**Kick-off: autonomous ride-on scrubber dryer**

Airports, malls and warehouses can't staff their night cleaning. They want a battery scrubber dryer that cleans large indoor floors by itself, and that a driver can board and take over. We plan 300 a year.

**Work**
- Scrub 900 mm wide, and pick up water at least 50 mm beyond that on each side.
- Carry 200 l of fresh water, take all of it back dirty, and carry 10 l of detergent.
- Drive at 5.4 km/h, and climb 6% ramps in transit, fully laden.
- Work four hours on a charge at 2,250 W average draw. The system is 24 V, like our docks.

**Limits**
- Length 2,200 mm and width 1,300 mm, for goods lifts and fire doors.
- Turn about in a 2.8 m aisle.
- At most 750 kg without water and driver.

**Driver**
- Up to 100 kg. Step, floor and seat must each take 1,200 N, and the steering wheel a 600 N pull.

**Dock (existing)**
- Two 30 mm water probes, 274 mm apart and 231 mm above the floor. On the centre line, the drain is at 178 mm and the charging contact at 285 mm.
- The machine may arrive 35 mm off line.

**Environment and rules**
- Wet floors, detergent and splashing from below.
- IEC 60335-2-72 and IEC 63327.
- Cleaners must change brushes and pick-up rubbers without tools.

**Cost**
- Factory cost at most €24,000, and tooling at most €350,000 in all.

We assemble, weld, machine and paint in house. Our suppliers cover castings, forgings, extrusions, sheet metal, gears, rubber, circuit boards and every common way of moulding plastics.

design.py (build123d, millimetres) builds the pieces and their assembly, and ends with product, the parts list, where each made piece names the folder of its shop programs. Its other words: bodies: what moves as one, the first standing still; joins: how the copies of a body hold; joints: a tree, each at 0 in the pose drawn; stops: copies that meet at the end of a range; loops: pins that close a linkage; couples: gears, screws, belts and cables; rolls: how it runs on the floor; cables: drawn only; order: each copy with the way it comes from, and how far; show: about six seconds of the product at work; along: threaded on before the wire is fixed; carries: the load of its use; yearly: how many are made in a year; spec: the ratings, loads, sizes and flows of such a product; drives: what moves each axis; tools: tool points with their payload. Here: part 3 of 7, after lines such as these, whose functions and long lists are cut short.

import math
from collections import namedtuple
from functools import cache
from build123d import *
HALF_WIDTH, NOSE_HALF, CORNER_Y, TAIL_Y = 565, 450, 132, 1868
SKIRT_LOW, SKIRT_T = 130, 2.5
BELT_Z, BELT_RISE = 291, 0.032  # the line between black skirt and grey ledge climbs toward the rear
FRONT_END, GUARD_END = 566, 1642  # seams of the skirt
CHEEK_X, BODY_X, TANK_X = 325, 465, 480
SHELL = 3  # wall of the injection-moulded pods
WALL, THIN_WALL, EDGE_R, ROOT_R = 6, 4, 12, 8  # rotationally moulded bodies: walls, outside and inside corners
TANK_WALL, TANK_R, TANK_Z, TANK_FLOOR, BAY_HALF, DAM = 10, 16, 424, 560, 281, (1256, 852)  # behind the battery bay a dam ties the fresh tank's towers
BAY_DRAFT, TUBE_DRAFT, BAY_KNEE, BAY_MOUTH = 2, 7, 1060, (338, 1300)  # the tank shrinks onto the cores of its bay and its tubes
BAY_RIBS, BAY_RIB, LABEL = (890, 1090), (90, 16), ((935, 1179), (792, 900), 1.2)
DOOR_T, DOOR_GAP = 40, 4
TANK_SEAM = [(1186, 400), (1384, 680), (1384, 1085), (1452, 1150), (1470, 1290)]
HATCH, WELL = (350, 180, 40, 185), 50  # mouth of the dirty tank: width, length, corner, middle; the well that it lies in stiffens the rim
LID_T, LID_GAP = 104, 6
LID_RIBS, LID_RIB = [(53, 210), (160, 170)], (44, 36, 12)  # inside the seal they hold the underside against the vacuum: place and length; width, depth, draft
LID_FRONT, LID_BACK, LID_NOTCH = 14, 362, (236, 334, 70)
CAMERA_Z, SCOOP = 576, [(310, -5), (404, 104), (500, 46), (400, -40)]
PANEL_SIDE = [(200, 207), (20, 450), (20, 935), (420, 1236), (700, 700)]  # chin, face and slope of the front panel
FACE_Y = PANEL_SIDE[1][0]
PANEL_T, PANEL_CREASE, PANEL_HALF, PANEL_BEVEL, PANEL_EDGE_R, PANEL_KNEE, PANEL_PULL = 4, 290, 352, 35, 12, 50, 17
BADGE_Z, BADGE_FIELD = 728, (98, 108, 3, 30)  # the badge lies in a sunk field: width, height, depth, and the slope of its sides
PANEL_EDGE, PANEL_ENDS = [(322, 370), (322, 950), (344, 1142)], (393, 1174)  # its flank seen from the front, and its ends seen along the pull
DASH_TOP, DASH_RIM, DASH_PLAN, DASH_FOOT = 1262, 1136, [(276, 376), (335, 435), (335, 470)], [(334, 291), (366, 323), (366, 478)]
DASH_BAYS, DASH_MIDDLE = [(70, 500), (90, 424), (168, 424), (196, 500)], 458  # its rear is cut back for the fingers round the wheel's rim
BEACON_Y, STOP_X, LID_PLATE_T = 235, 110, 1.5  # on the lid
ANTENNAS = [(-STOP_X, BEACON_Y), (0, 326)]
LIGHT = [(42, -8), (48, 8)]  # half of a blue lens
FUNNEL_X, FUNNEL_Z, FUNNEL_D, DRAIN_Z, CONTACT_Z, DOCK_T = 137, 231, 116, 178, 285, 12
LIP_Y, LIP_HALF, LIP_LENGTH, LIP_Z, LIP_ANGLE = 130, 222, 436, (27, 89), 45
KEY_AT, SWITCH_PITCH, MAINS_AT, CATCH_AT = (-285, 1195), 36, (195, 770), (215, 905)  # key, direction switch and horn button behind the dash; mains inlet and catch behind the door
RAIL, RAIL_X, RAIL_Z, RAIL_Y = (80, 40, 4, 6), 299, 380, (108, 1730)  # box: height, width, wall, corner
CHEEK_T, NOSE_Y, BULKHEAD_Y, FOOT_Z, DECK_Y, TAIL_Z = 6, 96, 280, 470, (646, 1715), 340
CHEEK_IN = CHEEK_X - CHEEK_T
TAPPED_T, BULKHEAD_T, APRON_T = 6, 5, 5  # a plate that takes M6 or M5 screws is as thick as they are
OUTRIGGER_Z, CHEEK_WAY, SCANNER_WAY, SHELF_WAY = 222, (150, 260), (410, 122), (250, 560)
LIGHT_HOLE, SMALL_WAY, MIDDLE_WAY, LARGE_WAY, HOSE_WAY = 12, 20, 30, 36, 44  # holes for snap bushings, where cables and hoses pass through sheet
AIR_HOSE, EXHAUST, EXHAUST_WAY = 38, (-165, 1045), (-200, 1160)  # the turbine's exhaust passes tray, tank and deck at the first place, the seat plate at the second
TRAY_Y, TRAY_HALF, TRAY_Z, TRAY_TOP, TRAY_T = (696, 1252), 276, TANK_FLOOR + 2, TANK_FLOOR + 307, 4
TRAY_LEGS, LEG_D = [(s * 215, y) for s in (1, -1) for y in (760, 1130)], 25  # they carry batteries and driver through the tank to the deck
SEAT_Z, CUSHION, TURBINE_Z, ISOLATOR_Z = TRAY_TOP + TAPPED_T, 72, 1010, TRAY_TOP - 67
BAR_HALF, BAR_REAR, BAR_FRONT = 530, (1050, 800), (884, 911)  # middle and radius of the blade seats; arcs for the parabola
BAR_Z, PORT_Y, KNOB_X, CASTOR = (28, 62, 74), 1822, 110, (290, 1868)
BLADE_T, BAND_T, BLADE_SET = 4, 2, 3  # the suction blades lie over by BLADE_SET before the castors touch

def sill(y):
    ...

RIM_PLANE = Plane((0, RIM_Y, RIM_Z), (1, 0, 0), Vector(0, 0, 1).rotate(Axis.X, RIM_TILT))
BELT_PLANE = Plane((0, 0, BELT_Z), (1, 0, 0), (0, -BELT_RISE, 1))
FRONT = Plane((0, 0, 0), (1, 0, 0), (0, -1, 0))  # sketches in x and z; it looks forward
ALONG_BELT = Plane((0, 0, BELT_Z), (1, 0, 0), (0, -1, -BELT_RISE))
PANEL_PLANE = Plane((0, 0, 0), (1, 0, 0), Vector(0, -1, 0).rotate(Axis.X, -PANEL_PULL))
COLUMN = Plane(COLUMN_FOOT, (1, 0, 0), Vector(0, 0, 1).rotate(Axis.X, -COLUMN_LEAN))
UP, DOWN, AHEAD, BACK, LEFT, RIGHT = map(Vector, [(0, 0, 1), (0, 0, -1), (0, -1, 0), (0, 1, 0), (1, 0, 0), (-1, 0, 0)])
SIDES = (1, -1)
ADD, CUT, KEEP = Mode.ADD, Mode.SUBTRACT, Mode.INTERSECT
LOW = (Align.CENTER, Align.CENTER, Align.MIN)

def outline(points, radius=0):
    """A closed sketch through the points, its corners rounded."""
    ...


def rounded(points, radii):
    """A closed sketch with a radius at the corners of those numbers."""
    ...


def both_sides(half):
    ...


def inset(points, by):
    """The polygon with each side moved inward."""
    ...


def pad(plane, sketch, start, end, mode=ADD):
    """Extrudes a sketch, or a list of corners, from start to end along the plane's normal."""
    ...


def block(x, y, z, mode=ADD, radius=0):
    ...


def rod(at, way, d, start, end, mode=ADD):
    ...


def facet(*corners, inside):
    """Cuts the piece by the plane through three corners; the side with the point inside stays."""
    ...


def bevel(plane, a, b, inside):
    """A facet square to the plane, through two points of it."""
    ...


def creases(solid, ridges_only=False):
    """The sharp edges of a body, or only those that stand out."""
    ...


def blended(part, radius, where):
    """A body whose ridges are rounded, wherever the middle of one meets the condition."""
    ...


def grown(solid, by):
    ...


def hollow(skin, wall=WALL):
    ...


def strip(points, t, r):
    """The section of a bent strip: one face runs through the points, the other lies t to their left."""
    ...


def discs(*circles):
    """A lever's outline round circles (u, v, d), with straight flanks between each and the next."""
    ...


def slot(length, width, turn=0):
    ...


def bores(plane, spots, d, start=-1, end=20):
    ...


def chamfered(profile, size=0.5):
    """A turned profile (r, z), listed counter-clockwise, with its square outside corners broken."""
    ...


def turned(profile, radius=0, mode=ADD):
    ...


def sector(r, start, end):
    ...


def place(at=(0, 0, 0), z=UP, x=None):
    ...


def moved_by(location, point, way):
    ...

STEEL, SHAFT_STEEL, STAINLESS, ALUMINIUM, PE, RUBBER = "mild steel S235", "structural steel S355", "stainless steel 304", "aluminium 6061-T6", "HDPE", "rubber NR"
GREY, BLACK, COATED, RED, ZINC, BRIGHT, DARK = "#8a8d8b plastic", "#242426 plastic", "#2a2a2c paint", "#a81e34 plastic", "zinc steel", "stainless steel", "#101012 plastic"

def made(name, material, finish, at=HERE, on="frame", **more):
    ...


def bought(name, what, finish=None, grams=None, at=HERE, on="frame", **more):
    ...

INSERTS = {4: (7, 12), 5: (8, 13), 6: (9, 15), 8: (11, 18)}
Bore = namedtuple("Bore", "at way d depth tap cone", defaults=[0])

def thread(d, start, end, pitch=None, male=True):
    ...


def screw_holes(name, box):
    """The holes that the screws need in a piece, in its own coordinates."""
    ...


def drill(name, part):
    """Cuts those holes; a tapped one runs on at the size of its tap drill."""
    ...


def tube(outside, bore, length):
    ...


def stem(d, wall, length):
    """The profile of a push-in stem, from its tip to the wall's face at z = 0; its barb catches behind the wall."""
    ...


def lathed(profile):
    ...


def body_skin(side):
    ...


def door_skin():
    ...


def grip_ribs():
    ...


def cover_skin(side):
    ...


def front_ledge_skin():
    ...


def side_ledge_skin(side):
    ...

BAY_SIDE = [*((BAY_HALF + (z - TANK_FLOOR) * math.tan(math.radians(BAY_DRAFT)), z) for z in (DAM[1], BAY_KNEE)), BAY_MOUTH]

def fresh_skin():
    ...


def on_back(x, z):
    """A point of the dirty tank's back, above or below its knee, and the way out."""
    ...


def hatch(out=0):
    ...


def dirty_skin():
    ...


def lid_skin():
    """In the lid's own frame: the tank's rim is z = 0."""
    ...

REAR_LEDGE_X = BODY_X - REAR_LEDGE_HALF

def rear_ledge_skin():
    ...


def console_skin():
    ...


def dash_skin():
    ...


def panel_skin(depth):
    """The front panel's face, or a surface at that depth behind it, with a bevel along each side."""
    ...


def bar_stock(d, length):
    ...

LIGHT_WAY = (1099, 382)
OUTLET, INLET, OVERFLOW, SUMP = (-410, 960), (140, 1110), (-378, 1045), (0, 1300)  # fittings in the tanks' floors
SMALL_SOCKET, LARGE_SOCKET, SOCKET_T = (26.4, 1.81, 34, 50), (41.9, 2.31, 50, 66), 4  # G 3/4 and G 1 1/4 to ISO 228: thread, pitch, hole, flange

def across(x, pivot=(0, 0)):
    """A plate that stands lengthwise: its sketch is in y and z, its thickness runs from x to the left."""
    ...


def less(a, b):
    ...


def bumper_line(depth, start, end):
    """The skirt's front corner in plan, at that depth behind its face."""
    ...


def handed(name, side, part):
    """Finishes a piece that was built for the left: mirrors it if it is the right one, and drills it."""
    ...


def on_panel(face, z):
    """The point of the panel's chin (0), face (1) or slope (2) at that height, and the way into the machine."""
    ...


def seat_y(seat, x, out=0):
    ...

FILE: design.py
def rolled(name, seat, start, end, z, notches=0):
    """A blade or band that lies on a seat, from start to end off it."""
    middle, r = seat
    angle = math.degrees(math.asin(BAR_HALF / r))
    with BuildPart() as part:
        pad(Plane((0, middle, 0)), sector(r + max(start, end), 90 - angle, 90 + angle), *z)
        rod((0, middle, 0), UP, 2 * (r + min(start, end)), *z, CUT)
        for k in range(notches):  # they let the water in
            way = BACK.rotate(Axis.Z, (k - (notches - 1) / 2) * 2 * angle / notches)
            pad(Plane((0, middle, 0), way.cross(DOWN), way), [(-5, 0), (5, 0), (5, 10), (-5, 10)], r - 20, r + 20, CUT)
        drill(name, part)
    return part.part


@made("Rear blade", RUBBER, RED, on="bar")
def make_rear_blade():
    return rolled("Rear blade", BAR_REAR, 0, BLADE_T, (0, 60))


@made("Front blade", RUBBER, RED, on="bar")
def make_front_blade():
    return rolled("Front blade", BAR_FRONT, 0, -BLADE_T, (0, 60), 8)


@made("Rear band", STAINLESS, BRIGHT, on="bar")
def make_rear_band():
    return rolled("Rear band", BAR_REAR, BLADE_T, BLADE_T + BAND_T, (22, 60))


@made("Front band", STAINLESS, BRIGHT, on="bar")
def make_front_band():
    return rolled("Front band", BAR_FRONT, -BLADE_T, -BLADE_T - BAND_T, (22, 60))


def over_channel(x):
    return (seat_y(BAR_REAR, x) + seat_y(BAR_FRONT, x)) / 2


CASTOR_ARM = [(x, over_channel(x)) for x in (CASTOR[0] - 30, CASTOR[0] + 30)]
CASTORS, CASTOR_BODIES, CASTOR_TRAIL, CASTOR_D = [Pos(s * CASTOR[0], CASTOR[1], 0) for s in SIDES], ["left castor", "right castor"], 21, 50
CASTOR_Z, ARM_T = CASTOR_D / 2 + BLADE_SET, 8
CASTOR_TAP = Bore(Vector(*CASTOR, ARM_T), DOWN, 10, ARM_T, 10)  # the stems screw up and down by 6, to set how far the blades lie over


@made("Castor arm", STAINLESS, BRIGHT, [place((0, 0, BAR_Z[2]), UP, LEFT), place((0, 0, BAR_Z[2] + ARM_T), DOWN, RIGHT)], "bar", threads=[{**thread(10, 0, 0, male=False), "from": [*CASTOR, 0], "to": [*CASTOR, ARM_T]}])
def make_castor_arm():
    (x0, y0), (x1, y1) = CASTOR_ARM
    with BuildPart() as part:
        pad(Plane.XY, outline([(x0 - 20, y0 - 8), (x1 + 16, y1 - 24), (CASTOR[0] + 18, CASTOR[1] + 18), (CASTOR[0] - 18, CASTOR[1] + 18)], 10), 0, ARM_T)
        bores(Plane.XY, [CASTOR], CASTOR_TAP.d)
        drill("Castor arm", part)
    return part.part


@bought("Castor fork", "swivel castor 50 mm with M10 stem", ZINC, 160, CASTORS, "bar", threads=[thread(10, 68, 94)])
def make_castor_fork():
    with BuildPart() as part:  # its swivel is drawn as one with the fork
        turned([(0, 54), (19, 54), (19, 68), (5, 68), (5, 94), (0, 94)])
        pad(Plane.YZ, discs((0, 55, 24), (CASTOR_TRAIL, CASTOR_Z, 16)), -13, 13)
        block((-10.2, 10.2), (-20, 50), (0, 54), CUT)
        rod((0, CASTOR_TRAIL, CASTOR_Z), LEFT, 8, -13, 13)
    return part.part


@bought("Castor wheel", "swivel castor 50 mm with M10 stem", "#6f7173 plastic", 50, [at * across(-10, (CASTOR_TRAIL, CASTOR_Z)) for at in CASTORS], CASTOR_BODIES)
def make_castor_wheel():
    return lathed(chamfered([(4.05, 0), (CASTOR_D / 2, 0), (CASTOR_D / 2, 20), (4.05, 20)], 3))


# ================================================================ tanks and bodies
BUILD_UP, BOSS_ROOT = 1.06, 0.3  # the wall grows thicker on a pin, and fills its root


def solid_of(plane, sketch, start, end):
    with BuildPart() as part:
        pad(plane, sketch, start, end)
    return part.part.solid()


def core_pin(bore, wall=0, root=0):
    """The mould's round-ended pin for an insert, or the blind boss that the melt builds up round it, so that no screw opens the wall."""
    r, straight, foot = bore.d / 2 - 0.5 + wall * BUILD_UP, bore.depth + 1, wall - 0.1
    with BuildPart() as part:
        with BuildSketch(Plane.XZ):
            with BuildLine():
                RadiusArc((r, straight), (0, straight + r), -r)
                Polyline((0, straight + r), (0, -1), (r + root, -1), (r + root, foot))
                if root:
                    RadiusArc((r + root, foot), (r, foot + root), root)
                Line((r, foot + root), (r, straight))
            make_face()
        revolve(axis=Axis.Z)
    return Plane(bore.at, z_dir=bore.way) * part.part.solid()


def floor_tube(spot, d):
    """The cores of a tube that ties the fresh tank's two floors: they taper to a waist of that diameter, and are flared at both ends."""
    low, top = TANK_Z - 0.2, TANK_FLOOR + 0.2
    r = d / 2 + (top - low) / 2 * math.tan(math.radians(TUBE_DRAFT))
    rim = r + TANK_R
    with BuildPart() as part:
        profile = [(0, low - 2), (rim, low - 2), (rim, low), (r, low), (d / 2, (low + top) / 2), (r, top), (rim, top), (rim, top + 2), (0, top + 2)]
        revolve(Plane.XZ * rounded(profile, {3: TANK_R, 4: TANK_R, 5: TANK_R}), Axis.Z)
    return Pos(*spot) * part.part.solid()


def lid_rib(x, length):
    width, depth, draft = LID_RIB
    with BuildPart() as part:
        extrude(Plane((x, HATCH[3], LID_GAP - 1)) * slot(length, width, 90), depth + 1, taper=draft)
        fillet(part.edges().group_by(Axis.Z)[-1], ROOT_R)
    return part.part.solid()


def sunk(name):
    """The recesses that the mould presses into a body, with the wall following them."""
    cores = []
    if name == "Fresh tank":  # the fields for the labels, and the tubes for the tray's legs and the exhaust
        (front, back), (low, top), depth = LABEL
        field = Plane.YZ.offset(TANK_X + 0.2) * outline([(front, low), (back, low), (back, top), (front, top)], 14)
        recess = Solid.extrude_taper(field.face(), RIGHT * (depth + 0.2), 80)
        cores += [recess, recess.mirror(Plane.YZ)]
        cores += [*(floor_tube(leg, LEG_D + 5) for leg in TRAY_LEGS), floor_tube(EXHAUST, AIR_HOSE + 8)]
    if name == "Lid":  # the groove for the seal, and the ribs
        groove = solid_of(Plane.XY, hatch(SEAL[1] - 0.2) - hatch(SEAL[0] + 0.2), 0, 2 * LID_GAP)
        cores.append(groove.fillet(SEAL_R, groove.edges().group_by(Axis.Z)[-1]))
        cores += [lid_rib(s * x, length) for s in SIDES for x, length in LID_RIBS]
    if name in ("Left ledge", "Right ledge"):
        recess = solid_of(SIDE_LIGHT, outline(both_sides([(80, -30), (72, 30)]), 6), 0, 20)
        cores.append(recess if name == "Left ledge" else recess.mirror(Plane.YZ))
    return cores


def moulded_faces(name, skin, wall):
    """The outside of a moulded body, and the room inside it."""
    recesses, bores = sunk(name), [bore for bore in screw_holes(name, skin.bounding_box()) if not bore.cone]
    bosses = [core_pin(bore, wall, BOSS_ROOT * wall) for bore in bores]
    if name == "Left body":  # in its narrow door post the melt bridges the gaps beside the bosses
        bosses += [Solid.make_cylinder(12, 30, Plane(b.at + Vector(-1, -15, 0), z_dir=BACK)) for b in bores if b.at.Y > 600]
    return skin - [*recesses, *map(core_pin, bores)], grown(skin, -wall) - [grown(recess, wall) for recess in recesses] - bosses


def moulding(name, skin, wall=WALL):
    """A hollow body; its bosses are drilled to size, and its wall for the fittings and leads."""
    outside, room = moulded_faces(name, skin, wall)
    with BuildPart() as part:
        add(outside)
        add(room, mode=CUT)
        for at, way, d in PORTS.get(name, ()):
            rod(at, way, d, -2, wall + 4, CUT)
        drill(name, part)
    return part.part


def on_rim(x, y, z=0):
    return RIM_PLANE.from_local_coords((x, y, z))


SUCTION_PORT, DRAIN_PORT, RINSE_PORT, AIR_PORT = on_back(0, 1070), on_back(45, 470), on_back(-55, 1095), (Vector(0, TANK_SEAM[1][0] + 3, TURBINE_Z), AHEAD)
FILLER = (Vector(-365, 990, 1212 + (990 - 886) * 46 / 489), Vector(0, -46, 489).normalized())
SWITCH_PORT = (AIR_PORT[0] + Vector(70, 0, 45), AHEAD)  # for the lead of the float's level switch
BAY_SLOPE = Vector(BAY_MOUTH[0] - BAY_SIDE[1][0], 0, BAY_MOUTH[1] - BAY_KNEE)
BREATHER = (Vector(BAY_MOUTH[0], 1340, BAY_MOUTH[1]) - BAY_SLOPE * 72 / BAY_SLOPE.Z, BAY_SLOPE.normalized().rotate(Axis.Y, -90))  # it vents the left tower, and lies above the overflow
SCOOP_WALL = Plane((420, 104 - 16 * 58 / 96, CAMERA_Z), (96, -58, 0), (-58, -96, 0))
CONSOLE_TOP = Plane((245, 620, 1226), (1, 0, 0), (0, 80, 280))
SIDE_LIGHT = Plane(ALONG_BELT.from_local_coords((555, 32.8, -1100)), (0, 1, BELT_RISE), Vector(32, 25 * BELT_RISE, -25)).offset(-4)
LID_TOP = LID_GAP + LID_T
PLATE_TOP = LID_TOP + LID_PLATE_T
SEAL, SEAL_R, SEAL_SQUEEZE = (36, 48), 4, 4  # how far outside the mouth it begins and ends; its corners; by how much the shut lid presses it


def flipped(at, way, side):
    return Vector(side * at.X, at.Y, at.Z), Vector(side * way.X, way.Y, way.Z)


PORTS = {  # place on the wall, way in, diameter
    "Fresh tank": [((*OUTLET, TANK_Z), UP, SMALL_SOCKET[2]), ((*INLET, TANK_Z), UP, SMALL_SOCKET[2]), ((*OVERFLOW, TANK_Z), UP, LARGE_SOCKET[2]), (FILLER[0], -FILLER[1], 36), (BREATHER[0], -BREATHER[1], 16)],
    "Dirty tank": [((*SUMP, TANK_Z), UP, LARGE_SOCKET[2]), *((at, -out, d) for (at, out), d in ((SUCTION_PORT, 46), (DRAIN_PORT, LARGE_SOCKET[2]), (RINSE_PORT, 20), (AIR_PORT, 50), (SWITCH_PORT, 12)))],
    "Console": [(CONSOLE_TOP.origin, -CONSOLE_TOP.z_dir, 24), ((*SHELF_WAY, DASH_RIM), UP, 24)],
    "Lid": [*(((*spot, LID_TOP), DOWN, 14) for spot in [(0, BEACON_Y), *ANTENNAS]), ((200, LID_FRONT, 58), BACK, 16)],
    **{f"{title} cover": [(*flipped(SCOOP_WALL.origin, -SCOOP_WALL.z_dir, s), 12), ((s * CHEEK_X, 118, CAMERA_Z), (s, 0, 0), 16)] for title, s in (("Left", 1), ("Right", -1))},
    **{f"{title} ledge": [(*flipped(SIDE_LIGHT.origin, -SIDE_LIGHT.z_dir, s), 10), ((s * (BODY_X + 2), *LIGHT_WAY), (s, 0, 0), 14)] for title, s in (("Left", 1), ("Right", -1))},
}


@made("Fresh tank", PE, GREY)
def make_fresh_tank():
    return moulding("Fresh tank", fresh_skin(), TANK_WALL)


@made("Dirty tank", PE, GREY)
def make_dirty_tank():
    with BuildPart() as part:
        add(moulding("Dirty tank", dirty_skin(), TANK_WALL))
        pad(RIM_PLANE.offset(-WELL), hatch(), -TANK_WALL - 3, 1, CUT)
    return part.part


@made("Left body", PE, GREY)
def make_left_body():
    return moulding("Left body", body_skin(1))


@made("Right body", PE, GREY)
def make_right_body():
    return moulding("Right body", body_skin(-1))


@made("Left cover", PE, GREY)
def make_left_cover():
    return moulding("Left cover", cover_skin(1), THIN_WALL)


@made("Right cover", PE, GREY)
def make_right_cover():
    return moulding("Right cover", cover_skin(-1), THIN_WALL)


@made("Door", PE, GREY, on="door")
def make_door():
    with BuildPart() as part:
        add([moulding("Door", door_skin(), THIN_WALL), *grip_ribs()])
    return part.part


@made("Front ledge", PE, GREY)
def make_front_ledge():
    return moulding("Front ledge", front_ledge_skin())


@made("Left ledge", PE, GREY)
def make_left_ledge():
    return moulding("Left ledge", side_ledge_skin(1))


@made("Right ledge", PE, GREY)
def make_right_ledge():
    return moulding("Right ledge", side_ledge_skin(-1))


@made("Rear ledge", PE, GREY, [Pos(s * REAR_LEDGE_X, 0, TAIL_Z) for s in SIDES])
def make_rear_ledge():
    return moulding("Rear ledge", rear_ledge_skin())


@made("Console", PE, BLACK)
def make_console():
    return moulding("Console", console_skin(), THIN_WALL)


GRILLE_SLOT = Plane((0, LID_FRONT, 52), (1, 0, 0), AHEAD)


def grille_section(out=0):
    with BuildSketch() as sketch:
        RectangleRounded(230 + 2 * out, 46 + 2 * out, 6 + out)
    return sketch.sketch


STOP_THREAD = {"male": False, "d": 22, "pitch": 1.5, "from": [STOP_X, BEACON_Y, LID_TOP], "to": [STOP_X, BEACON_Y, LID_TOP - WALL]}


@made("Lid", PE, BLACK, [RIM_PLANE.location], "lid", threads=[STOP_THREAD])
def make_lid():
    with BuildPart() as part:
        add(moulding("Lid", lid_skin()))
        pad(GRILLE_SLOT, grille_section(), -WALL - 3, 1, CUT)
        bores(Plane.XY.offset(LID_TOP), [(STOP_X, BEACON_Y)], STOP_THREAD["d"], -WALL - 3, 1)
    return part.part


@made("Lid plate", "aluminium 5052-H32", COATED, [RIM_PLANE.location * Pos(0, 0, LID_TOP)], "lid")
def make_lid_plate():
    with BuildPart() as part:
        block((-185, 185), (45, 348), (0, LID_PLATE_T), radius=8)
        bores(Plane.XY, [(0, BEACON_Y), *ANTENNAS], 18)  # wider than the lid's ports, so the cables bear on plastic
        bores(Plane.XY, [(STOP_X, BEACON_Y)], STOP_HOLE)
        drill("Lid plate", part)
    return part.part


@bought("Antenna", "LTE and WLAN puck antenna 30 mm, self-adhesive", DARK, 20, [RIM_PLANE.location * Pos(*spot, PLATE_TOP) for spot in ANTENNAS], "lid")
def make_antenna():
    return lathed([(0, 0), (15, 0), (15, 5), (13, 7), (0, 8)])


@bought("Lid grille", "snap-in vent grille 230 x 46", DARK, 45, [RIM_PLANE.location * GRILLE_SLOT.location], "lid")
def make_lid_grille():
    with BuildPart() as part:  # it vents the hollow lid; behind it are the plugs of beacon, stop button and antennas
        pad(Plane.XY, grille_section(-0.2), -14, 0)
        pad(Plane.XY, grille_section(0.6), -WALL - 1.5, -WALL - 0.3)
        pad(Plane.XY, grille_section(3), 0, 1.5)
        pad(Plane.XY, grille_section(-1.8), -14, -1, CUT)
        for y in (-12, 0, 12):
            block((-105, 105), (y - 1, y + 1), (-2, 2), CUT)
    return part.part


@bought("Hatch seal", "soft EPDM sponge bulb seal 12 x 16, 0.04 N/mm at 4 mm of squeeze, joined to a ring", DARK, 70, [RIM_PLANE.location], "lid", material="foam")
def make_hatch_seal():
    inner, outer = SEAL
    with BuildPart() as part:  # the lid's weight presses it on the rim, then the vacuum; its hollow bulb is drawn solid
        pad(Plane.XY, hatch(outer) - hatch(inner), -SEAL_SQUEEZE, 2 * LID_GAP)
        fillet(creases(part.solid()), SEAL_R)
    return part.part


# ---------------------------------------------------------------- hinges: each is bought as a unit, with its end stops in the knuckle
def hinge_half(leaf, length, r, swing, fixed, past=0):
    """One half of a hinge along z; leaf: its sections with the stretch that each one covers; past: how far it can close beyond its place."""
    inner = (length / 4 + 0.1, 3 * length / 4 - 0.1)
    with BuildPart() as part:
        for points, start, end in leaf:
            pad(Plane.XY, points, start, end)
        rod((0, 0, 0), UP, 2 * r + 0.6, 0, length, CUT)
        for start, end in ((0, length / 4), (3 * length / 4, length)) if fixed else (inner,):
            rod((0, 0, 0), UP, 2 * r, start, end)
            pad(Plane.XY, leaf[0][0], start, end)
        if fixed:
            rod((0, 0, 0), UP, 0.8 * r, 0, length)
            pad(Plane.XY, sector(0.8 * r, 0, 30), *inner)
        else:
            rod((0, 0, 0), UP, 0.8 * r + 0.1, *inner, CUT)
            pad(Plane.XY, sector(0.8 * r + 0.05, -swing, 30 + past), *inner, CUT)
    return part.part


def hinge_piece(name, *sizes):
    with BuildPart() as part:
        add(hinge_half(*sizes))
        drill(name, part)
    return part.part


DOOR_SWING, LID_SWING, GUARD_SWING = 95, 75, 90
DOOR_AXIS, DOOR_HINGE_Z, DOOR_SPLIT, DOOR_LEAF_T = (471, 670.5), (645, 1036), -1, 6
DOOR_HINGES = [Pos(*DOOR_AXIS, z) for z in DOOR_HINGE_Z]
LID_HINGES = [RIM_PLANE.location * place((x, 24, 100), LEFT, BACK) for x in (245, -325)]
GUARD_HINGES = [BELT_PLANE.location * place((s * 556, y + s * 30, 9), (0, -s, 0), (s, 0, 0)) for s in SIDES for y in (714, 1507)]
GUARDS = ["left guard", "right guard"]
DOOR_UNIT, LID_UNIT, GUARD_UNIT = "heavy stainless cranked detent hinge 60 x 6, 95 degrees", "one-way friction torque hinge 80, 6 N m against closing, free in the last 10 of its 75 degrees", "stainless friction hinge 60, 2.5 N m, 90 degrees"


@bought("Door hinge", DOOR_UNIT, BRIGHT, 620, DOOR_HINGES)
def make_door_hinge():
    near, far = DOOR_SPLIT + 0.1, DOOR_SPLIT + 0.1 + DOOR_LEAF_T
    return hinge_piece("Door hinge", [([(0, far), (-146, far), (-146, -40), (-134, -40), (-134, near), (0, near)], 0, 60)], 60, 6, DOOR_SWING, True)


@bought("Door leaf", DOOR_UNIT, BRIGHT, 310, DOOR_HINGES, "door")
def make_door_leaf():
    near, far = DOOR_SPLIT - 0.1, DOOR_SPLIT - 0.1 - DOOR_LEAF_T
    return hinge_piece("Door leaf", [([(0, near), (-51, near), (-51, -75), (-46, -75), (-46, far), (-4, far), (0, far + 2)], 0, 60)], 60, 6, DOOR_SWING, False)


CATCH_UNIT, DOOR_INSIDE = "magnetic door stop 40 N with strike plate", BODY_X - DOOR_T

@bought("Door catch", CATCH_UNIT, BRIGHT, 150, [place((CHEEK_X, *CATCH_AT), LEFT)])
def make_door_catch():
    length = DOOR_INSIDE - 3 - CHEEK_X
    with BuildPart() as part:
        turned([(0, 0), (16, 0), (16, 4), (8, 6), (8, length - 14), (12, length - 12), (12, length), (0, length)])
        drill("Door catch", part)
    return part.part


@bought("Door strike", CATCH_UNIT, ZINC, 30, [place((DOOR_INSIDE, *CATCH_AT), RIGHT, BACK)], "door")
def make_door_strike():
    with BuildPart() as part:
        block((-30, 30), (-13, 13), (0, 3), radius=4)
        drill("Door strike", part)
    return part.part


@bought("Lid hinge", LID_UNIT, GREY, 420, LID_HINGES)
def make_lid_hinge():
    with BuildPart() as part:
        add(hinge_half([([(-9, 0), (-9, -100), (38, -100), (38, -6), (6, 0)], 0, 80)], 80, 11, LID_SWING, True))
        for z in (10, 70):
            rod((22, -20, z), BACK, 11, 0, 30, CUT)
        drill("Lid hinge", part)
    return part.part


@bought("Lid leaf", LID_UNIT, COATED, 140, LID_HINGES, "lid")
def make_lid_leaf():
    return hinge_piece("Lid leaf", [([(0, 5), (20, 10), (106, 10), (106, 14), (8, 14), (0, 10)], 20.1, 59.9)], 80, 11, LID_SWING, False, 5)  # so the lid lands on its seal


@bought("Guard hinge", GUARD_UNIT, BRIGHT, 110, GUARD_HINGES)
def make_guard_hinge():
    return hinge_piece("Guard hinge", [([(0, 0), (-9, 11), (-66, 11), (-66, 8), (-11, 8), (-5, 0)], 0, 60)], 60, 5, GUARD_SWING, True)


@bought("Guard leaf", GUARD_UNIT, BRIGHT, 60, GUARD_HINGES, [guard for guard in GUARDS for _ in SIDES])
def make_guard_leaf():
    return hinge_piece("Guard leaf", [([(2, -2), (-2, -2), (-4, -6), (-22, -6), (-22, -11), (2, -11)], 0, 60)], 60, 5, GUARD_SWING, False)


# ---------------------------------------------------------------- skirt
def lens(out=0):
    return outline(inset(both_sides(LIGHT), -out), 2 + out)


BUMPER_LIGHT, PANEL_LIGHT = (343, 277), (205, 886)


def bumper(name, side):
    with BuildPart() as part:
        pad(Plane.XY, strip(bumper_line(0, 180, FRONT_END), SKIRT_T, 4), SKIRT_LOW, 330)
        split(bisect_by=BELT_PLANE, keep=Keep.BOTTOM)
        pad(FRONT, [(0, 120), (297, 120), (188, 320), (0, 320)], -10, 1, CUT)
        pad(FRONT, Pos(*BUMPER_LIGHT) * outline(both_sides([(42.4, -8.4), (53, 20)]), 2), -5, 1, CUT)
        handed(name, side, part)
    return part.part


@made("Left bumper", STEEL, COATED)
def make_left_bumper():
    return bumper("Left bumper", 1)


@made("Right bumper", STEEL, COATED)
def make_right_bumper():
    return bumper("Right bumper", -1)


def guard(name, side):
    ends = (FRONT_END + 5, GUARD_END - 6)
    with BuildPart() as part:
        pad(ALONG_BELT, strip([(HALF_WIDTH, -260), (HALF_WIDTH, -2), (HALF_WIDTH - 34, -2)], SKIRT_T, 2.5), -ends[1], -ends[0])
        split(bisect_by=Plane.XY.offset(141), keep=Keep.TOP)
        handed(name, side, part)
    return part.part


@made("Left guard", STEEL, COATED, on="left guard")
def make_left_guard():
    return guard("Left guard", 1)


@made("Right guard", STEEL, COATED, on="right guard")
def make_right_guard():
    return guard("Right guard", -1)


def tail_skirt(name, side):
    with BuildPart() as part:
        pad(Plane.XY, strip([(HALF_WIDTH, GUARD_END + 4), (HALF_WIDTH, TAIL_Y), (345, TAIL_Y)], SKIRT_T, 4), SKIRT_LOW, 360)
        split(bisect_by=BELT_PLANE, keep=Keep.BOTTOM)
        block((300, 540), (1860, 1870), (TAIL_Z - 1, 360), CUT)
        if side < 0:  # the rear scanner looks out under this notch
            block((340, 570), (1770, 1870), (120, 212), CUT)
        handed(name, side, part)
    return part.part


@made("Left tail skirt", STEEL, COATED)
def make_left_tail_skirt():
    return tail_skirt("Left tail skirt", 1)


@made("Right tail skirt", STEEL, COATED)
def make_right_tail_skirt():
    return tail_skirt("Right tail skirt", -1)


BLUE = "#3f9bff plastic"


@bought("Status light", "blue LED light module 24 V 1 W, self-adhesive", BLUE, 30,
        [place((s * x, y, z), AHEAD, LEFT) for (x, z), y in ((BUMPER_LIGHT, SKIRT_T), (PANEL_LIGHT, FACE_Y + PANEL_T)) for s in SIDES])
def make_status_light():
    with BuildPart() as part:
        block((-55, 55), (-13, 13), (-10, 0), radius=3)
        pad(Plane.XY, lens(), 0, 4.5)
    return part.part


@bought("Side light", "blue LED marker light 24 V 1 W, push-in", BLUE, 25, [place(*flipped(SIDE_LIGHT.origin, SIDE_LIGHT.z_dir, s), SIDE_LIGHT.x_dir * s) for s in SIDES])
def make_side_light():
    with BuildPart() as part:
        pad(Plane.XY, outline([(-56, -12), (56, -12), (48, 12), (-48, 12)], 4), 0, 6)
        turned([(0, -14), *stem(10, WALL, 14), (0, 0)])
    return part.part


# ---------------------------------------------------------------- dock block
DOCK_SCREWS, DOCK_PEGS = both_sides([(174, 292), (62, 262)]), both_sides([(226, 190)])
DOCK = place((0, DOCK_T, 0), AHEAD, LEFT)
DOCK_GAP = NOSE_Y - DOCK_T


@made("Dock plate", "acetal (POM)", BLACK, [DOCK])
def make_dock_plate():
    with BuildPart() as part:
        pad(Plane.XY, outline(both_sides([(262, 166), (181, 315)]), 10), 0, DOCK_T)
        bores(Plane.XY, [(s * FUNNEL_X, FUNNEL_Z) for s in SIDES], FUNNEL_D + 4)
        bores(Plane.XY, [(0, DRAIN_Z)], 2 * HOOD_R)
        bores(Plane.XY, [(0, CONTACT_Z)], 26)
        drill("Dock plate", part)
    return part.part


FUNNEL = [(FUNNEL_D / 2, 0), (FUNNEL_D / 2 + 1.9, 0), (FUNNEL_D / 2 + 1.9, DOCK_T), (63, DOCK_T), (63, 18), (19, 86), (19, NOSE_Y), (12.3, NOSE_Y), (12.3, 122), (11.3, 124), (8, 124), (8, 76), (18, 76)]


@made("Dock funnel", "acetal (POM)", BLACK, [place((s * FUNNEL_X, 0, FUNNEL_Z), BACK, LEFT) for s in SIDES])
def make_dock_funnel():
    return lathed(FUNNEL)


PEG = [(0, 0), (21.5, 0), (22, 0.5), (22, 8), (18, 28.5), (16.5, 30), (0, 30)]


@made("Dock peg", "acetal (POM)", BLACK, [DOCK * Pos(*p, DOCK_T) for p in DOCK_PEGS])
def make_dock_peg():
    with BuildPart() as part:
        turned(PEG)
        drill("Dock peg", part)
    return part.part


DOCK_POST_D = 14


@made("Dock post", STEEL, COATED, [DOCK * Pos(*p, -DOCK_GAP) for p in DOCK_SCREWS])
def make_dock_post():
    with BuildPart() as part:
        add(bar_stock(DOCK_POST_D, DOCK_GAP))
        drill("Dock post", part)
    return part.part


DRAIN_AT, HOOD_R = [DOCK * Pos(0, DRAIN_Z, -DOCK_GAP)], 68
PIPE = chamfered([(20, 0), (46, 0), (46, 5), (25, 5), (25, DOCK_GAP + 10), (20, DOCK_GAP + 10)])


@made("Drain pipe", "acetal (POM)", BLACK, DRAIN_AT)
def make_drain_pipe():
    with BuildPart() as part:
        turned(PIPE)
        drill("Drain pipe", part)
    return part.part


@made("Drain hood", STEEL, COATED, DRAIN_AT)
def make_drain_hood():
    with BuildPart() as part:
        pad(Plane.XY, sector(HOOD_R + 2, 5, 175), 0, DOCK_GAP - 1)
        rod((0, 0, 0), UP, 2 * HOOD_R, 0, DOCK_GAP, CUT)
    return part.part


@bought("Drain valve", "motorised drain valve 24 V 5 W, DN32, angled", BLACK, 450, [place((0, NOSE_Y + CHEEK_T, DRAIN_Z), BACK, LEFT)])
def make_drain_valve():
    with BuildPart() as part:
        rod((0, 0, 0), UP, 92, 0, 8)
        rod((0, 0, 0), UP, 48, 8, 44)
        rod((0, 0, 24), RIGHT, 32, 0, 70)
        block((15, 70), (-14, 14), (10, 42), radius=4)
        rod((0, 0, 0), UP, 36, 0, 36, CUT)
        rod((0, 0, 24), RIGHT, 26, 0, 70, CUT)
        drill("Drain valve", part)
    return part.part


@bought("Charge contact", "docking connector 2 x 80 A with pilot contacts", "#d9dbdc plastic", 180, [DOCK * Pos(0, CONTACT_Z, DOCK_T)])
def make_charge_contact():
    with BuildPart() as part:
        block((-43, 43), (-20, 20), (0, 4), radius=2)
        rod((0, 0, 0), UP, 24, -40, 0)
        bores(Plane.XY, [(0, 0)], 10, -10, 5)
        for x in (-22, 22):
            block((x - 1, x + 1), (-16, 16), (3, 4), CUT)
        bores(Plane.XY, [(x, y) for x in (-17, -12, 12, 17) for y in range(-12, 13, 6)], 2.5, 1.5, 5)
        drill("Charge contact", part)
    return part.part


# ---------------------------------------------------------------- pre-sweep lip
WING = Vector(1, 0, 0).rotate(Axis.Z, LIP_ANGLE)
LIPS = [place((0, LIP_Y, 0), AHEAD, LEFT), *(place(flipped(Vector(LIP_HALF, LIP_Y, 0) + WING * (LIP_LENGTH / 2 + 4), WING, s)[0], flipped(WING, WING.rotate(Axis.Z, -90), s)[1], (WING.X, s * WING.Y, 0)) for s in SIDES)]
LIP_POSTS, STAY, STAY_ALONG, STAY_Z = [(s * 150, 122) for s in SIDES], 20, 340, 88
STAY_FOOT = Vector(LIP_HALF, LIP_Y, STAY_Z) + WING * STAY_ALONG + WING.rotate(Axis.Z, 90) * (TAPPED_T + STAY / 2)


@made("Lip holder", STEEL, COATED)
def make_lip_holder():
    tip = Vector(LIP_HALF, LIP_Y) + WING * (LIP_LENGTH + 4)
    with BuildPart() as part:
        pad(Plane.XY, strip([(-tip.X, tip.Y), (-LIP_HALF, LIP_Y), (LIP_HALF, LIP_Y), (tip.X, tip.Y)], TAPPED_T, 6), 56, STAY_Z + 24)
        pad(FRONT, both_sides([(200, STAY_Z + 24), (180, 138)]), -LIP_Y - TAPPED_T, -LIP_Y)
        drill("Lip holder", part)
    return part.part


@made("Lip post", STEEL, COATED, [place((x, NOSE_Y + CHEEK_T, z), BACK, LEFT) for x, z in LIP_POSTS])
def make_lip_post():
    return tube(25, 11, LIP_Y - NOSE_Y - CHEEK_T)


def stay_bar():
    with BuildPart() as part:
        Box(STAY, STAY, OUTRIGGER_Z - STAY_Z, align=LOW)
    return part.part


@made("Lip stay", STEEL, COATED, [place(at, UP, out) for at, out in (flipped(STAY_FOOT, WING.rotate(Axis.Z, -90), s) for s in SIDES)])
def make_lip_stay():
    with BuildPart() as part:  # it hangs from the outrigger and backs the wing against knocks
        add(stay_bar())
        drill("Lip stay", part)
    return part.part


@made("Lip blade", RUBBER, RED, LIPS)
def make_lip_blade():
    with BuildPart() as part:
        block((-LIP_LENGTH / 2, LIP_LENGTH / 2), LIP_Z, (0, BLADE_T), radius=2)
        drill("Lip blade", part)
    return part.part


@made("Lip band", STAINLESS, BRIGHT, [lip * Pos(0, 0, BLADE_T) for lip in LIPS])
def make_lip_band():
    with BuildPart() as part:
        block((-LIP_LENGTH / 2, LIP_LENGTH / 2), (LIP_Z[1] - 22, LIP_Z[1]), (0, BAND_T), radius=1)
        drill("Lip band", part)
    return part.part


# ---------------------------------------------------------------- scanners
# Each front scanner looks along the front and down its own flank, under the skirt
RISER = (80, 4, 6, 40)  # box: width, wall, corner, length
SCANNERS = [*(Location((s * 478, 175, OUTRIGGER_Z), (0, 0, s * 45)) for s in SIDES), Location((-495, 1808, TAIL_Z - TAPPED_T - RISER[3]), (0, 0, 180))]


@made("Scanner riser", STEEL, COATED, SCANNERS[2:])
def make_scanner_riser():
    width, wall, corner, length = RISER
    with BuildPart() as part:
        with BuildSketch():
            RectangleRounded(width, width, corner)
            RectangleRounded(width - 2 * wall, width - 2 * wall, corner - wall, mode=CUT)
        extrude(amount=length)
    return part.part


@bought("Scanner", "safety laser scanner 275 degrees 24 V 8 W", DARK, 1150, SCANNERS)
def make_scanner():
    with BuildPart() as part:
        block((-48, 48), (-48, 48), (-80, 0), radius=14)
        turned([(0, -128), (44, -128), (47, -120), (34, -86), (40, -80), (0, -80)])
        drill("Scanner", part)
    return part.part


@made("Scanner guard", STEEL, COATED, SCANNERS[:2])
def make_scanner_guard():
    with BuildPart() as part:  # its upright stands in the 85 degrees that the scanner doesn't see
        pad(Plane.YZ, strip([(96, 0), (54, 0), (54, -132), (-70, -132)], TAPPED_T, 6), -52, 52)
        pad(Plane.XY, both_sides([(40, 100), (40, 44), (52, 30), (52, -14), (36, -48), (8, -70)]), -140, 0, KEEP)
        drill("Scanner guard", part)
    return part.part


# ---------------------------------------------------------------- front panel, dash and pods
PANEL_FACE = Plane(PANEL_PLANE.location.inverse() * FRONT.location)
CHIN, CHIN_IN = on_panel(0, 397)
LAMP = Plane(CHIN, (1, 0, 0), -CHIN_IN)
BADGE_HOLES = [(s * 25, BADGE_Z) for s in SIDES]  # they hold the panel while it is trimmed
PANEL_PORTS = [(*moved_by(PANEL_PLANE.location.inverse(), *port), 6) for port in ((CHIN, CHIN_IN), *(((x, FACE_Y + BADGE_FIELD[2], z), BACK) for x, z in BADGE_HOLES))]


@made("Front panel", "ABS", BLACK, [PANEL_PLANE.location])
def make_front_panel():
    with BuildPart() as part:
        add(PANEL_PLANE.location.inverse() * panel_skin(0))
        add(PANEL_PLANE.location.inverse() * panel_skin(PANEL_T), mode=CUT)
        block((-PANEL_HALF, PANEL_HALF), PANEL_ENDS, (-30, 300), KEEP)
        pad(PANEL_FACE, both_sides(PANEL_EDGE), -400, 30, KEEP)
        for s in SIDES:
            pad(PANEL_FACE, Pos(s * PANEL_LIGHT[0], PANEL_LIGHT[1]) * lens(0.6), -60, 0, CUT)
        for at, way, d in PANEL_PORTS:
            rod(at, way, d, -2, 8, CUT)
        drill("Front panel", part)
    return part.part


@made("Badge plate", "aluminium 5052-H32", "aluminium", [place((0, FACE_Y + BADGE_FIELD[2], BADGE_Z), AHEAD, LEFT)])
def make_badge_plate():
    with BuildPart() as part:
        block((-41, 41), (-46, 46), (0, 2), radius=3)
    return part.part


def behind_chin():
    """What the panel's chin and the ledge take up."""
    with BuildPart() as part:
        pad(Plane.YZ, [(-14, 343.5), (56, sill(56) + 1.5), (64, sill(64) + 1.5), (on_panel(0, 388)[0].Y, 388), PANEL_SIDE[1], (20, 470), (130, 470), (130, 320), (-14, 320)], -200, 200)
    return part.part


LAMP_GATE = (0, 12, 415)  # the middle of the guard's top bar


def arch(depth):
    """The lamp guard, or the room at that depth inside it, with 2 degrees of draft."""
    face = [(-166, 332), (-113, 424), (113, 424), (166, 332), (132, 332), (92, 405), (-92, 405), (-132, 332)]
    with BuildPart() as part:
        loft([FRONT.offset(-12 - depth) * outline(inset(face, depth)), FRONT.offset(-98 - depth) * outline(inset(face, depth - 3))], ruled=True)
    return blended(part.part, SHELL - depth, lambda at: at.Y < 13 and at.Z > 340)


@made("Lamp guard", "ABS", BLACK)
def make_lamp_guard():
    with BuildPart() as part:
        add(arch(0))
        add([arch(SHELL), behind_chin()], mode=CUT)
    return part.part


@bought("Work lamp", "white LED lamp 24 V 10 W", "#ffffff plastic", 130)
def make_work_lamp():
    with BuildPart() as part:
        pad(FRONT, outline(both_sides([(80, 364), (88, 402)]), 4), -70, -16)
        add(behind_chin(), mode=CUT)
        drill("Work lamp", part)
    return part.part


COLUMN_SLOT = outline(both_sides([(58, 280), (58, 406)]), 10)
DASH_STOP, STOP_HOLE = (280, 438), 22.5
KEY_SEAT = Plane((KEY_AT[0], DASH_PLAN[-1][1] + 8 * (DASH_TOP - KEY_AT[1]) / 156, KEY_AT[1]), LEFT, (0, 156, 8))  # on the dash's rear face
SWITCH_SPOTS = [(0, k * SWITCH_PITCH) for k in (0, -1, 1)]  # the key; above it the direction switch, below it the horn's button
SWITCHES = [KEY_SEAT.location * Pos(*spot) for spot in SWITCH_SPOTS]


@made("Dash", "ABS", BLACK)
def make_dash():
    with BuildPart() as part:
        hollow(dash_skin(), PANEL_T)
        split(bisect_by=Plane.XY.offset(DASH_RIM), keep=Keep.TOP)
        pad(Plane.XY, COLUMN_SLOT, DASH_RIM, DASH_TOP + 1, CUT)
        bores(Plane.XY.offset(DASH_TOP), [DASH_STOP], STOP_HOLE, -8, 1)
        bores(KEY_SEAT, SWITCH_SPOTS, STOP_HOLE, -8, 1)
        drill("Dash", part)
    return part.part


POD_FOOT, POD_CAMERA, COLUMN_HOLE = 1152, Plane((0, 313.5, 1258), (1, 0, 0), Vector(0, -62, 13)), (0, 383)
POD_GATE = (0, 206.5, POD_FOOT + 2)  # in the rim under the visor's nose
LIDAR_AT, LIDAR_EARS, LIDAR_GUARD_T = Pos(0, 237, POD_FOOT), [(-36, 0), (36, 0)], 1.5


def pod_body(depth):
    """The sensor pod's tower and visor, or the room at that depth inside them."""
    low = POD_FOOT - 3 * depth
    with BuildPart() as visor:
        plan = both_sides([(38, 205), (74, 239), (86, 322)])
        loft([Plane.XY.offset(low) * outline(inset(plan, depth)), Plane.XY.offset(1240) * outline(inset(plan, depth + 3))], ruled=True)
        bevel(Plane.YZ, (206, 1170 - 1.13 * depth), (306, 1223 - 1.13 * depth), (0, 300, 1160))
    with BuildPart() as collar:
        extrude(Plane.XY.offset(1288) * outline(inset(both_sides([(36, 346), (36, 391)]), depth), 10 - depth), 30, taper=2)
        split(bisect_by=COLUMN.offset(82.5 - depth), keep=Keep.BOTTOM)
    with BuildPart() as tower:
        pad(Plane.YZ, inset([(300, low), (306, 1222), (319, 1284), (345, 1296), (392, 1296), (404, 1288), (408, low)], depth), -90, 90)
        for s in SIDES:
            bevel(FRONT, (s * (89 - depth), POD_FOOT), (s * (86 - depth), 1222), (0, 350, 1200))
            bevel(FRONT, (s * (86 - 1.04 * depth), 1222), (s * (64 - 1.04 * depth), 1296), (0, 350, 1200))
    with BuildPart() as part:
        add([blended(body.part, SHELL - depth, lambda at: at.Z > foot + 1 and at.Y < back) for body, foot, back in ((tower, low, 410), (visor, low, 300), (collar, 1296, 400))])
    return part.part


def pod_room():
    bore, depth = INSERTS[4]
    with BuildPart() as part:
        add(pod_body(SHELL))
        for u, v in LIDAR_EARS:
            add(LIDAR_AT * Pos(u, v, 0) * lathed([(bore / 2, 0), (6, 0), (6.6, 60), (bore / 2 - 0.6, 60), (bore / 2, depth)]), mode=CUT)
        add(dash_skin().moved(Pos(0, -0.5, 0)))
    return part.part


FRONT_EYE, REAR_EYE, EYE_FIELD, FIELD_DEPTH = (90, 25), (115, 27), outline(both_sides([(72, -29), (60, 20)]), 6), 1.2


def pod_shell():
    with BuildPart() as part:
        add(pod_body(0))
        block((-62, 62), (400, 446), (DASH_TOP, DASH_TOP + SHELL), radius=6)
        add(pod_room(), mode=CUT)
        add(Solid.make_cone(17, 18.2, 34, Plane((*COLUMN_HOLE, 1284))), mode=CUT)
        add([Solid.make_cone(2, 2.4, 12, Plane((s * 10, 333, 1282))) for s in SIDES], mode=CUT)
        drill("Sensor pod", part)
    return part.part


@made("Sensor pod", "ABS", BLACK)
def make_sensor_pod():
    with BuildPart() as part:
        add(pod_shell())
        pad(POD_CAMERA, EYE_FIELD, -FIELD_DEPTH, 1, CUT)
        pad(POD_CAMERA, slot(*FRONT_EYE), -SHELL - 1, 1, CUT)
    return part.part


REAR_POD = [Vector(TANK_X, 1698, 1156), Vector(556, 1786, 1152), Vector(TANK_X, 1790, 892), Vector(556, 1852, 985)]  # three corners of its camera face, and its heel
POD_SCREWS, POD_WAY = [(1732, 1122), (1781, 972)], (1826, 1040)


def rear_camera(side):
    a, b, c, _ = REAR_POD
    middle, out = a + (c - a) * 0.36 + (b - a) * 0.54, (b - a).cross(a - c)
    return Plane(flipped(middle, out, side)[0], flipped(middle, c - a, side)[1], flipped(middle, out, side)[1])


def rear_pod_body(depth):
    a, b, c, heel = REAR_POD
    inside = Vector(490, 1800, 1080)
    with BuildPart() as part:
        block((TANK_X - 3 * depth, b.X - depth), (1670, 1900), (870, 1190))
        for corners in ((a, b, c), (a, b, (TANK_X, 1880, 1176)), (c, heel, (TANK_X, 1880, 900)), (b + BACK * 14, heel + BACK * 6, (TANK_X, 1852, 1100))):
            p, q, r = map(Vector, corners)
            inward = (q - p).cross(r - p).normalized()
            inward *= math.copysign(depth, inward.dot(inside - p))
            facet(p + inward, q + inward, r + inward, inside=inside)
    return blended(part.part, SHELL - depth, lambda at: at.X > TANK_X + 1)


def rear_pod_room():
    with BuildPart() as part:
        add(rear_pod_body(SHELL))
        add([Solid.make_cone(8, 8.8, 40, Plane((TANK_X, *spot), z_dir=LEFT)) for spot in POD_SCREWS], mode=CUT)
    return part.part


def rear_shell(name, side):
    with BuildPart() as part:
        add(rear_pod_body(0))
        add([rear_pod_room(), *(Solid.make_cone(5.5, 6.2, 40, Plane((TANK_X + SHELL, *spot), z_dir=LEFT)) for spot in POD_SCREWS)], mode=CUT)
        handed(name, side, part)
    return part.part


def rear_pod(name, side):
    with BuildPart() as part:
        add(rear_shell(name, side))
        pad(rear_camera(side), slot(*REAR_EYE), -SHELL - 1, 1, CUT)
    return part.part


@made("Left pod", "ABS", GREY)
def make_left_pod():
    return rear_pod("Left pod", 1)


@made("Right pod", "ABS", GREY)
def make_right_pod():
    return rear_pod("Right pod", -1)


def camera(length, width, depth):
    """A stereo camera that is set into its window from behind, and bonded by its two ears."""
    with BuildPart() as part:
        pad(Plane.XY, slot(length - 0.4, width - 0.4), -depth, -1.5)
        pad(Plane.XY, slot(length + 12, 12), -SHELL - 4, -SHELL)
        bores(Plane.XY, [(x * length, 0) for x in (-0.28, -0.08, 0.28)], 8, -1.8, 0)
    return part.part


@bought("Rear camera", "stereo depth camera 115 x 27, 5 V 2 W", DARK, 110, [rear_camera(s).location for s in SIDES])
def make_rear_camera():
    return camera(*REAR_EYE, 18)


@bought("Front camera", "stereo depth camera 90 x 25, 5 V 2 W", DARK, 75, [POD_CAMERA.location])
def make_front_camera():
    return camera(*FRONT_EYE, 20)


CORNER_CAMERAS = [place(*flipped(SCOOP_WALL.offset(18).origin, SCOOP_WALL.z_dir, s), UP * s) for s in SIDES]
HOUSING_PLAN = [(395.2, 88.3), (425, 70.3), (468, 97), (468, 142), (465.2, 142), (465.2, 99.8), (438.3, 83.1), (410, 100.3), (402, 98)]  # it wraps the cover's corner
HOUSING_SECTION = [tuple(round(v, 2) for v in moved_by(CORNER_CAMERAS[0].inverse(), (*p, CAMERA_Z), UP)[0])[1:] for p in HOUSING_PLAN]
CORNER_EYE, EYE_SEAT, EYE_WAY = (90, 20, 13), (90.4, 20.4), 10


def housing_bar():
    with BuildPart() as part:
        pad(Plane.YZ, HOUSING_SECTION, -53, 53)
    return part.part


@made("Camera housing", "aluminium 6063-T6", "#8a8d8b paint", CORNER_CAMERAS)
def make_camera_housing():
    with BuildPart() as part:
        add(housing_bar())
        pad(Plane.XY, slot(*EYE_SEAT), -CORNER_EYE[2], 1, CUT)
        bores(Plane.XY, [(0, 0)], EYE_WAY, -20, 0)
        drill("Camera housing", part)
    return part.part


@bought("Corner camera", "stereo depth module 90 x 20, self-adhesive, 5 V 2 W", DARK, 40, CORNER_CAMERAS)
def make_corner_camera():
    with BuildPart() as part:
        pad(Plane.XY, slot(*CORNER_EYE[:2]), -CORNER_EYE[2], -1)
        bores(Plane.XY, [(s * 30, 0) for s in SIDES], 9, -CORNER_EYE[2], -9)
    return part.part


COVER_FACET = Vector(BODY_X - 350, 72, 0).normalized()
SONAR_SPOTS = [*((Vector(350, 28, z) + COVER_FACET * along, COVER_FACET.rotate(Axis.Z, -90)) for along, z in ((28, 752), (86, 736))), (Vector(BODY_X, 196, 446), LEFT),
               (Vector(*SCOOP[0], 534) + Vector(less(SCOOP[1], SCOOP[0])) * 0.48, Vector(less(SCOOP[1], SCOOP[0])).normalized().rotate(Axis.Z, -90))]
SONARS = [flipped(*spot, s) for s in SIDES for spot in SONAR_SPOTS]
for title, sonars in (("Left", SONARS[:4]), ("Right", SONARS[4:])):
    PORTS[f"{title} cover"] += [(at, -out, 12) for at, out in sonars]


@bought("Sonar", "ultrasonic sensor 5 V, push-in", "#737675 plastic", 8, [place(*sonar) for sonar in SONARS])
def make_sonar():
    return lathed([(0, -9), *stem(12, THIN_WALL, 9), (7, 0), (6.5, 1), (0, 1)])


@bought("Lidar", "2D lidar 56 mm, 5 V 2 W", DARK, 130, [LIDAR_AT * Pos(0, 0, -LIDAR_GUARD_T)])
def make_lidar():
    with BuildPart() as part:
        turned([(0, -22), (27, -22), (28, -19), (24, -18), (24, -9), (28, -8), (28, 0), (0, 0)])
        pad(Plane.XY, slot(86, 14), -3, 0)
        drill("Lidar", part)
    return part.part


@made("Lidar guard", STEEL, COATED, [LIDAR_AT])
def make_lidar_guard():
    with BuildPart() as part:
        pad(Plane.YZ, strip([(-32, -26), (32, -26), (32, 0), (-7, 0)], LIDAR_GUARD_T, 1.5), -45, 45)
        bores(Plane.XY, LIDAR_EARS, 9, -27, -23)
        block((-7, 7), (-8, 7), (-3, 1), CUT)
        drill("Lidar guard", part)
    return part.part


# ---------------------------------------------------------------- cockpit
PEDAL_AT, PEDAL_WAY, PHASE_WAY = (-170, 410), (-262, 450), (0, 905)  # the heel rests on the floor behind the pedal; holes for the leads
# The bulkhead stands ahead of the driver's toes, and leans back over the shins to carry column and dash.
# Between the shins a hood covers the kingpin, and the traction leads that hang free above it.
BULKHEAD_KNEE, DASH_WALL, KINGPIN_HOOD = 1070, (410, 1140), (62, 394, PHASE_WAY[1] + 30)


@made("Bulkhead", STEEL, COATED)
def make_bulkhead():
    x, y, top, t = CHEEK_IN, BULKHEAD_Y, DASH_TOP - PANEL_T, BULKHEAD_T
    relief = 2 * t + 1
    with BuildPart() as part:
        pad(Plane.YZ, strip([(DASH_WALL[0] + 42, top), (DASH_WALL[0], top), DASH_WALL, (y, BULKHEAD_KNEE), (y, FOOT_Z)], t, t), relief - x, x - relief)
        pad(Plane((0, *DASH_WALL), LEFT, (0, *less(DASH_WALL, (y, BULKHEAD_KNEE)))), [(250, -200), (x, -200), (x, 50), (250, 50)], -30, 200, CUT)
        block((DASH_BAYS[0][0] - 8, DASH_BAYS[-1][0] + 12), (DASH_WALL[0] - 1, 500), (top - 2 * t - 4, top), CUT)  # behind the dash's bays
        block((0, DASH_BAYS[0][0]), (DASH_MIDDLE - 11, 500), (top - t, top), CUT)
        pad(Plane.XY, strip([(x, y - 36), (x, y + t), (x - relief, y + t)], t, t), 490, 1000)
        block((-x, 0), (200, 500), (FOOT_Z, top), CUT)
        mirror(about=Plane.YZ)
        bores(FRONT.offset(-y - t), [PHASE_WAY], MIDDLE_WAY)
        bores(Plane(BOARD_AT), BOARD_HOLES, STANDOFF_D, -t, 1)
        drill("Bulkhead", part)
    return part.part


FOOT_HALF, FOOT_WALL, FLANGE_END = 312, 260, 552  # the footplate's side flanges stand on the rails, and end ahead of its rear wall
WALL_LEG, LEG_RELIEF, LEG_SHOULDER = 20, 8, (40, 90)  # the rear wall stands on the rails by two legs: their width, the slot beside them, and the heights of their shoulders


@made("Footplate", STEEL, COATED)
def make_footplate():
    front, (half, back, _) = BULKHEAD_Y + BULKHEAD_T, KINGPIN_HOOD
    heel, crest, rail = (608, FOOT_Z - 3), (TRAY_Y[0] - 34, TRAY_TOP), RAIL_Z + RAIL[0] / 2
    rise, leg = Vector(0, *less(crest, heel)).normalized(), FOOT_HALF - WALL_LEG
    wall, fold, sole = Plane((0, *heel), LEFT, LEFT.cross(rise)), leg - LEG_RELIEF, (rail - heel[1]) / rise.Z
    with BuildPart() as part:
        pad(FRONT, strip([(FOOT_HALF, rail), (FOOT_HALF, FOOT_Z), (-FOOT_HALF, FOOT_Z), (-FOOT_HALF, rail)], 3, 3), -FLANGE_END, -front - 7)
        pad(Plane.YZ, strip([(front, FOOT_Z + 36), (front, FOOT_Z - 3), heel, crest], 3, 3), -FOOT_WALL, FOOT_WALL)  # its rear wall hides the cables
        pad(Plane.YZ, strip([(FLANGE_END, heel[1]), heel, tuple(wall.origin + rise * LEG_SHOULDER[0])[1:]], 3, 3), -fold, fold)
        ear = [(FOOT_WALL, LEG_RELIEF), (leg, LEG_RELIEF), (leg, sole), (FOOT_HALF, sole), (FOOT_HALF, LEG_SHOULDER[0]), (FOOT_WALL, LEG_SHOULDER[1])]
        for s in SIDES:
            fillet(part.edges().filter_by(Axis.Z).sort_by_distance((s * fold, FLANGE_END, FOOT_Z))[0], 10)
            pad(wall, [(s * u, v) for u, v in ear], 0, 3)
            bores(wall, [(s * (leg + fold) / 2, LEG_RELIEF)], LEG_RELIEF, -1, 4)
        block((3 - half, half - 3), (front - 1, back - 3), (FOOT_Z - 4, FOOT_Z + 40), CUT)
        block((-half - 1, half + 1), (front - 1, front + 7), (FOOT_Z - 4, FOOT_Z + 40), CUT)
        pad(Plane((0, *crest), LEFT, (0, *less(heel, crest))), both_sides([(50, -10), (50, 10)]), -1, TRAY_TOP - ISOLATOR_Z + 52, CUT)  # round the isolator
        bores(Plane.XY.offset(FOOT_Z - 3), [PEDAL_WAY], SMALL_WAY)
        drill("Footplate", part)
    return part.part


@made("Kingpin hood", STEEL, COATED)
def make_kingpin_hood():
    (half, back, top), front = KINGPIN_HOOD, BULKHEAD_Y + BULKHEAD_T + 2
    with BuildPart() as part:
        pad(Plane.XY, strip([(half, front), (half, back), (-half, back), (-half, front)], 3, 3), FOOT_Z, top - 7)
        pad(Plane.YZ, strip([(back, top - 7), (back, top), (front, top)], 3, 3), 7 - half, half - 7)
    return part.part


@bought("Pedal", "electronic accelerator pedal, Hall, 5 V", DARK, 700, [Pos(*PEDAL_AT, FOOT_Z)])
def make_pedal():
    with BuildPart() as part:  # its treadle is drawn as one with the base
        block((-62, 62), (-70, 70), (0, 4), radius=8)
        pad(Plane.YZ, outline([(68, 2), (68, 16), (-78, 48), (-80, 38), (-20, 22), (-50, 2)], 3), -40, 40)
        drill("Pedal", part)
    return part.part
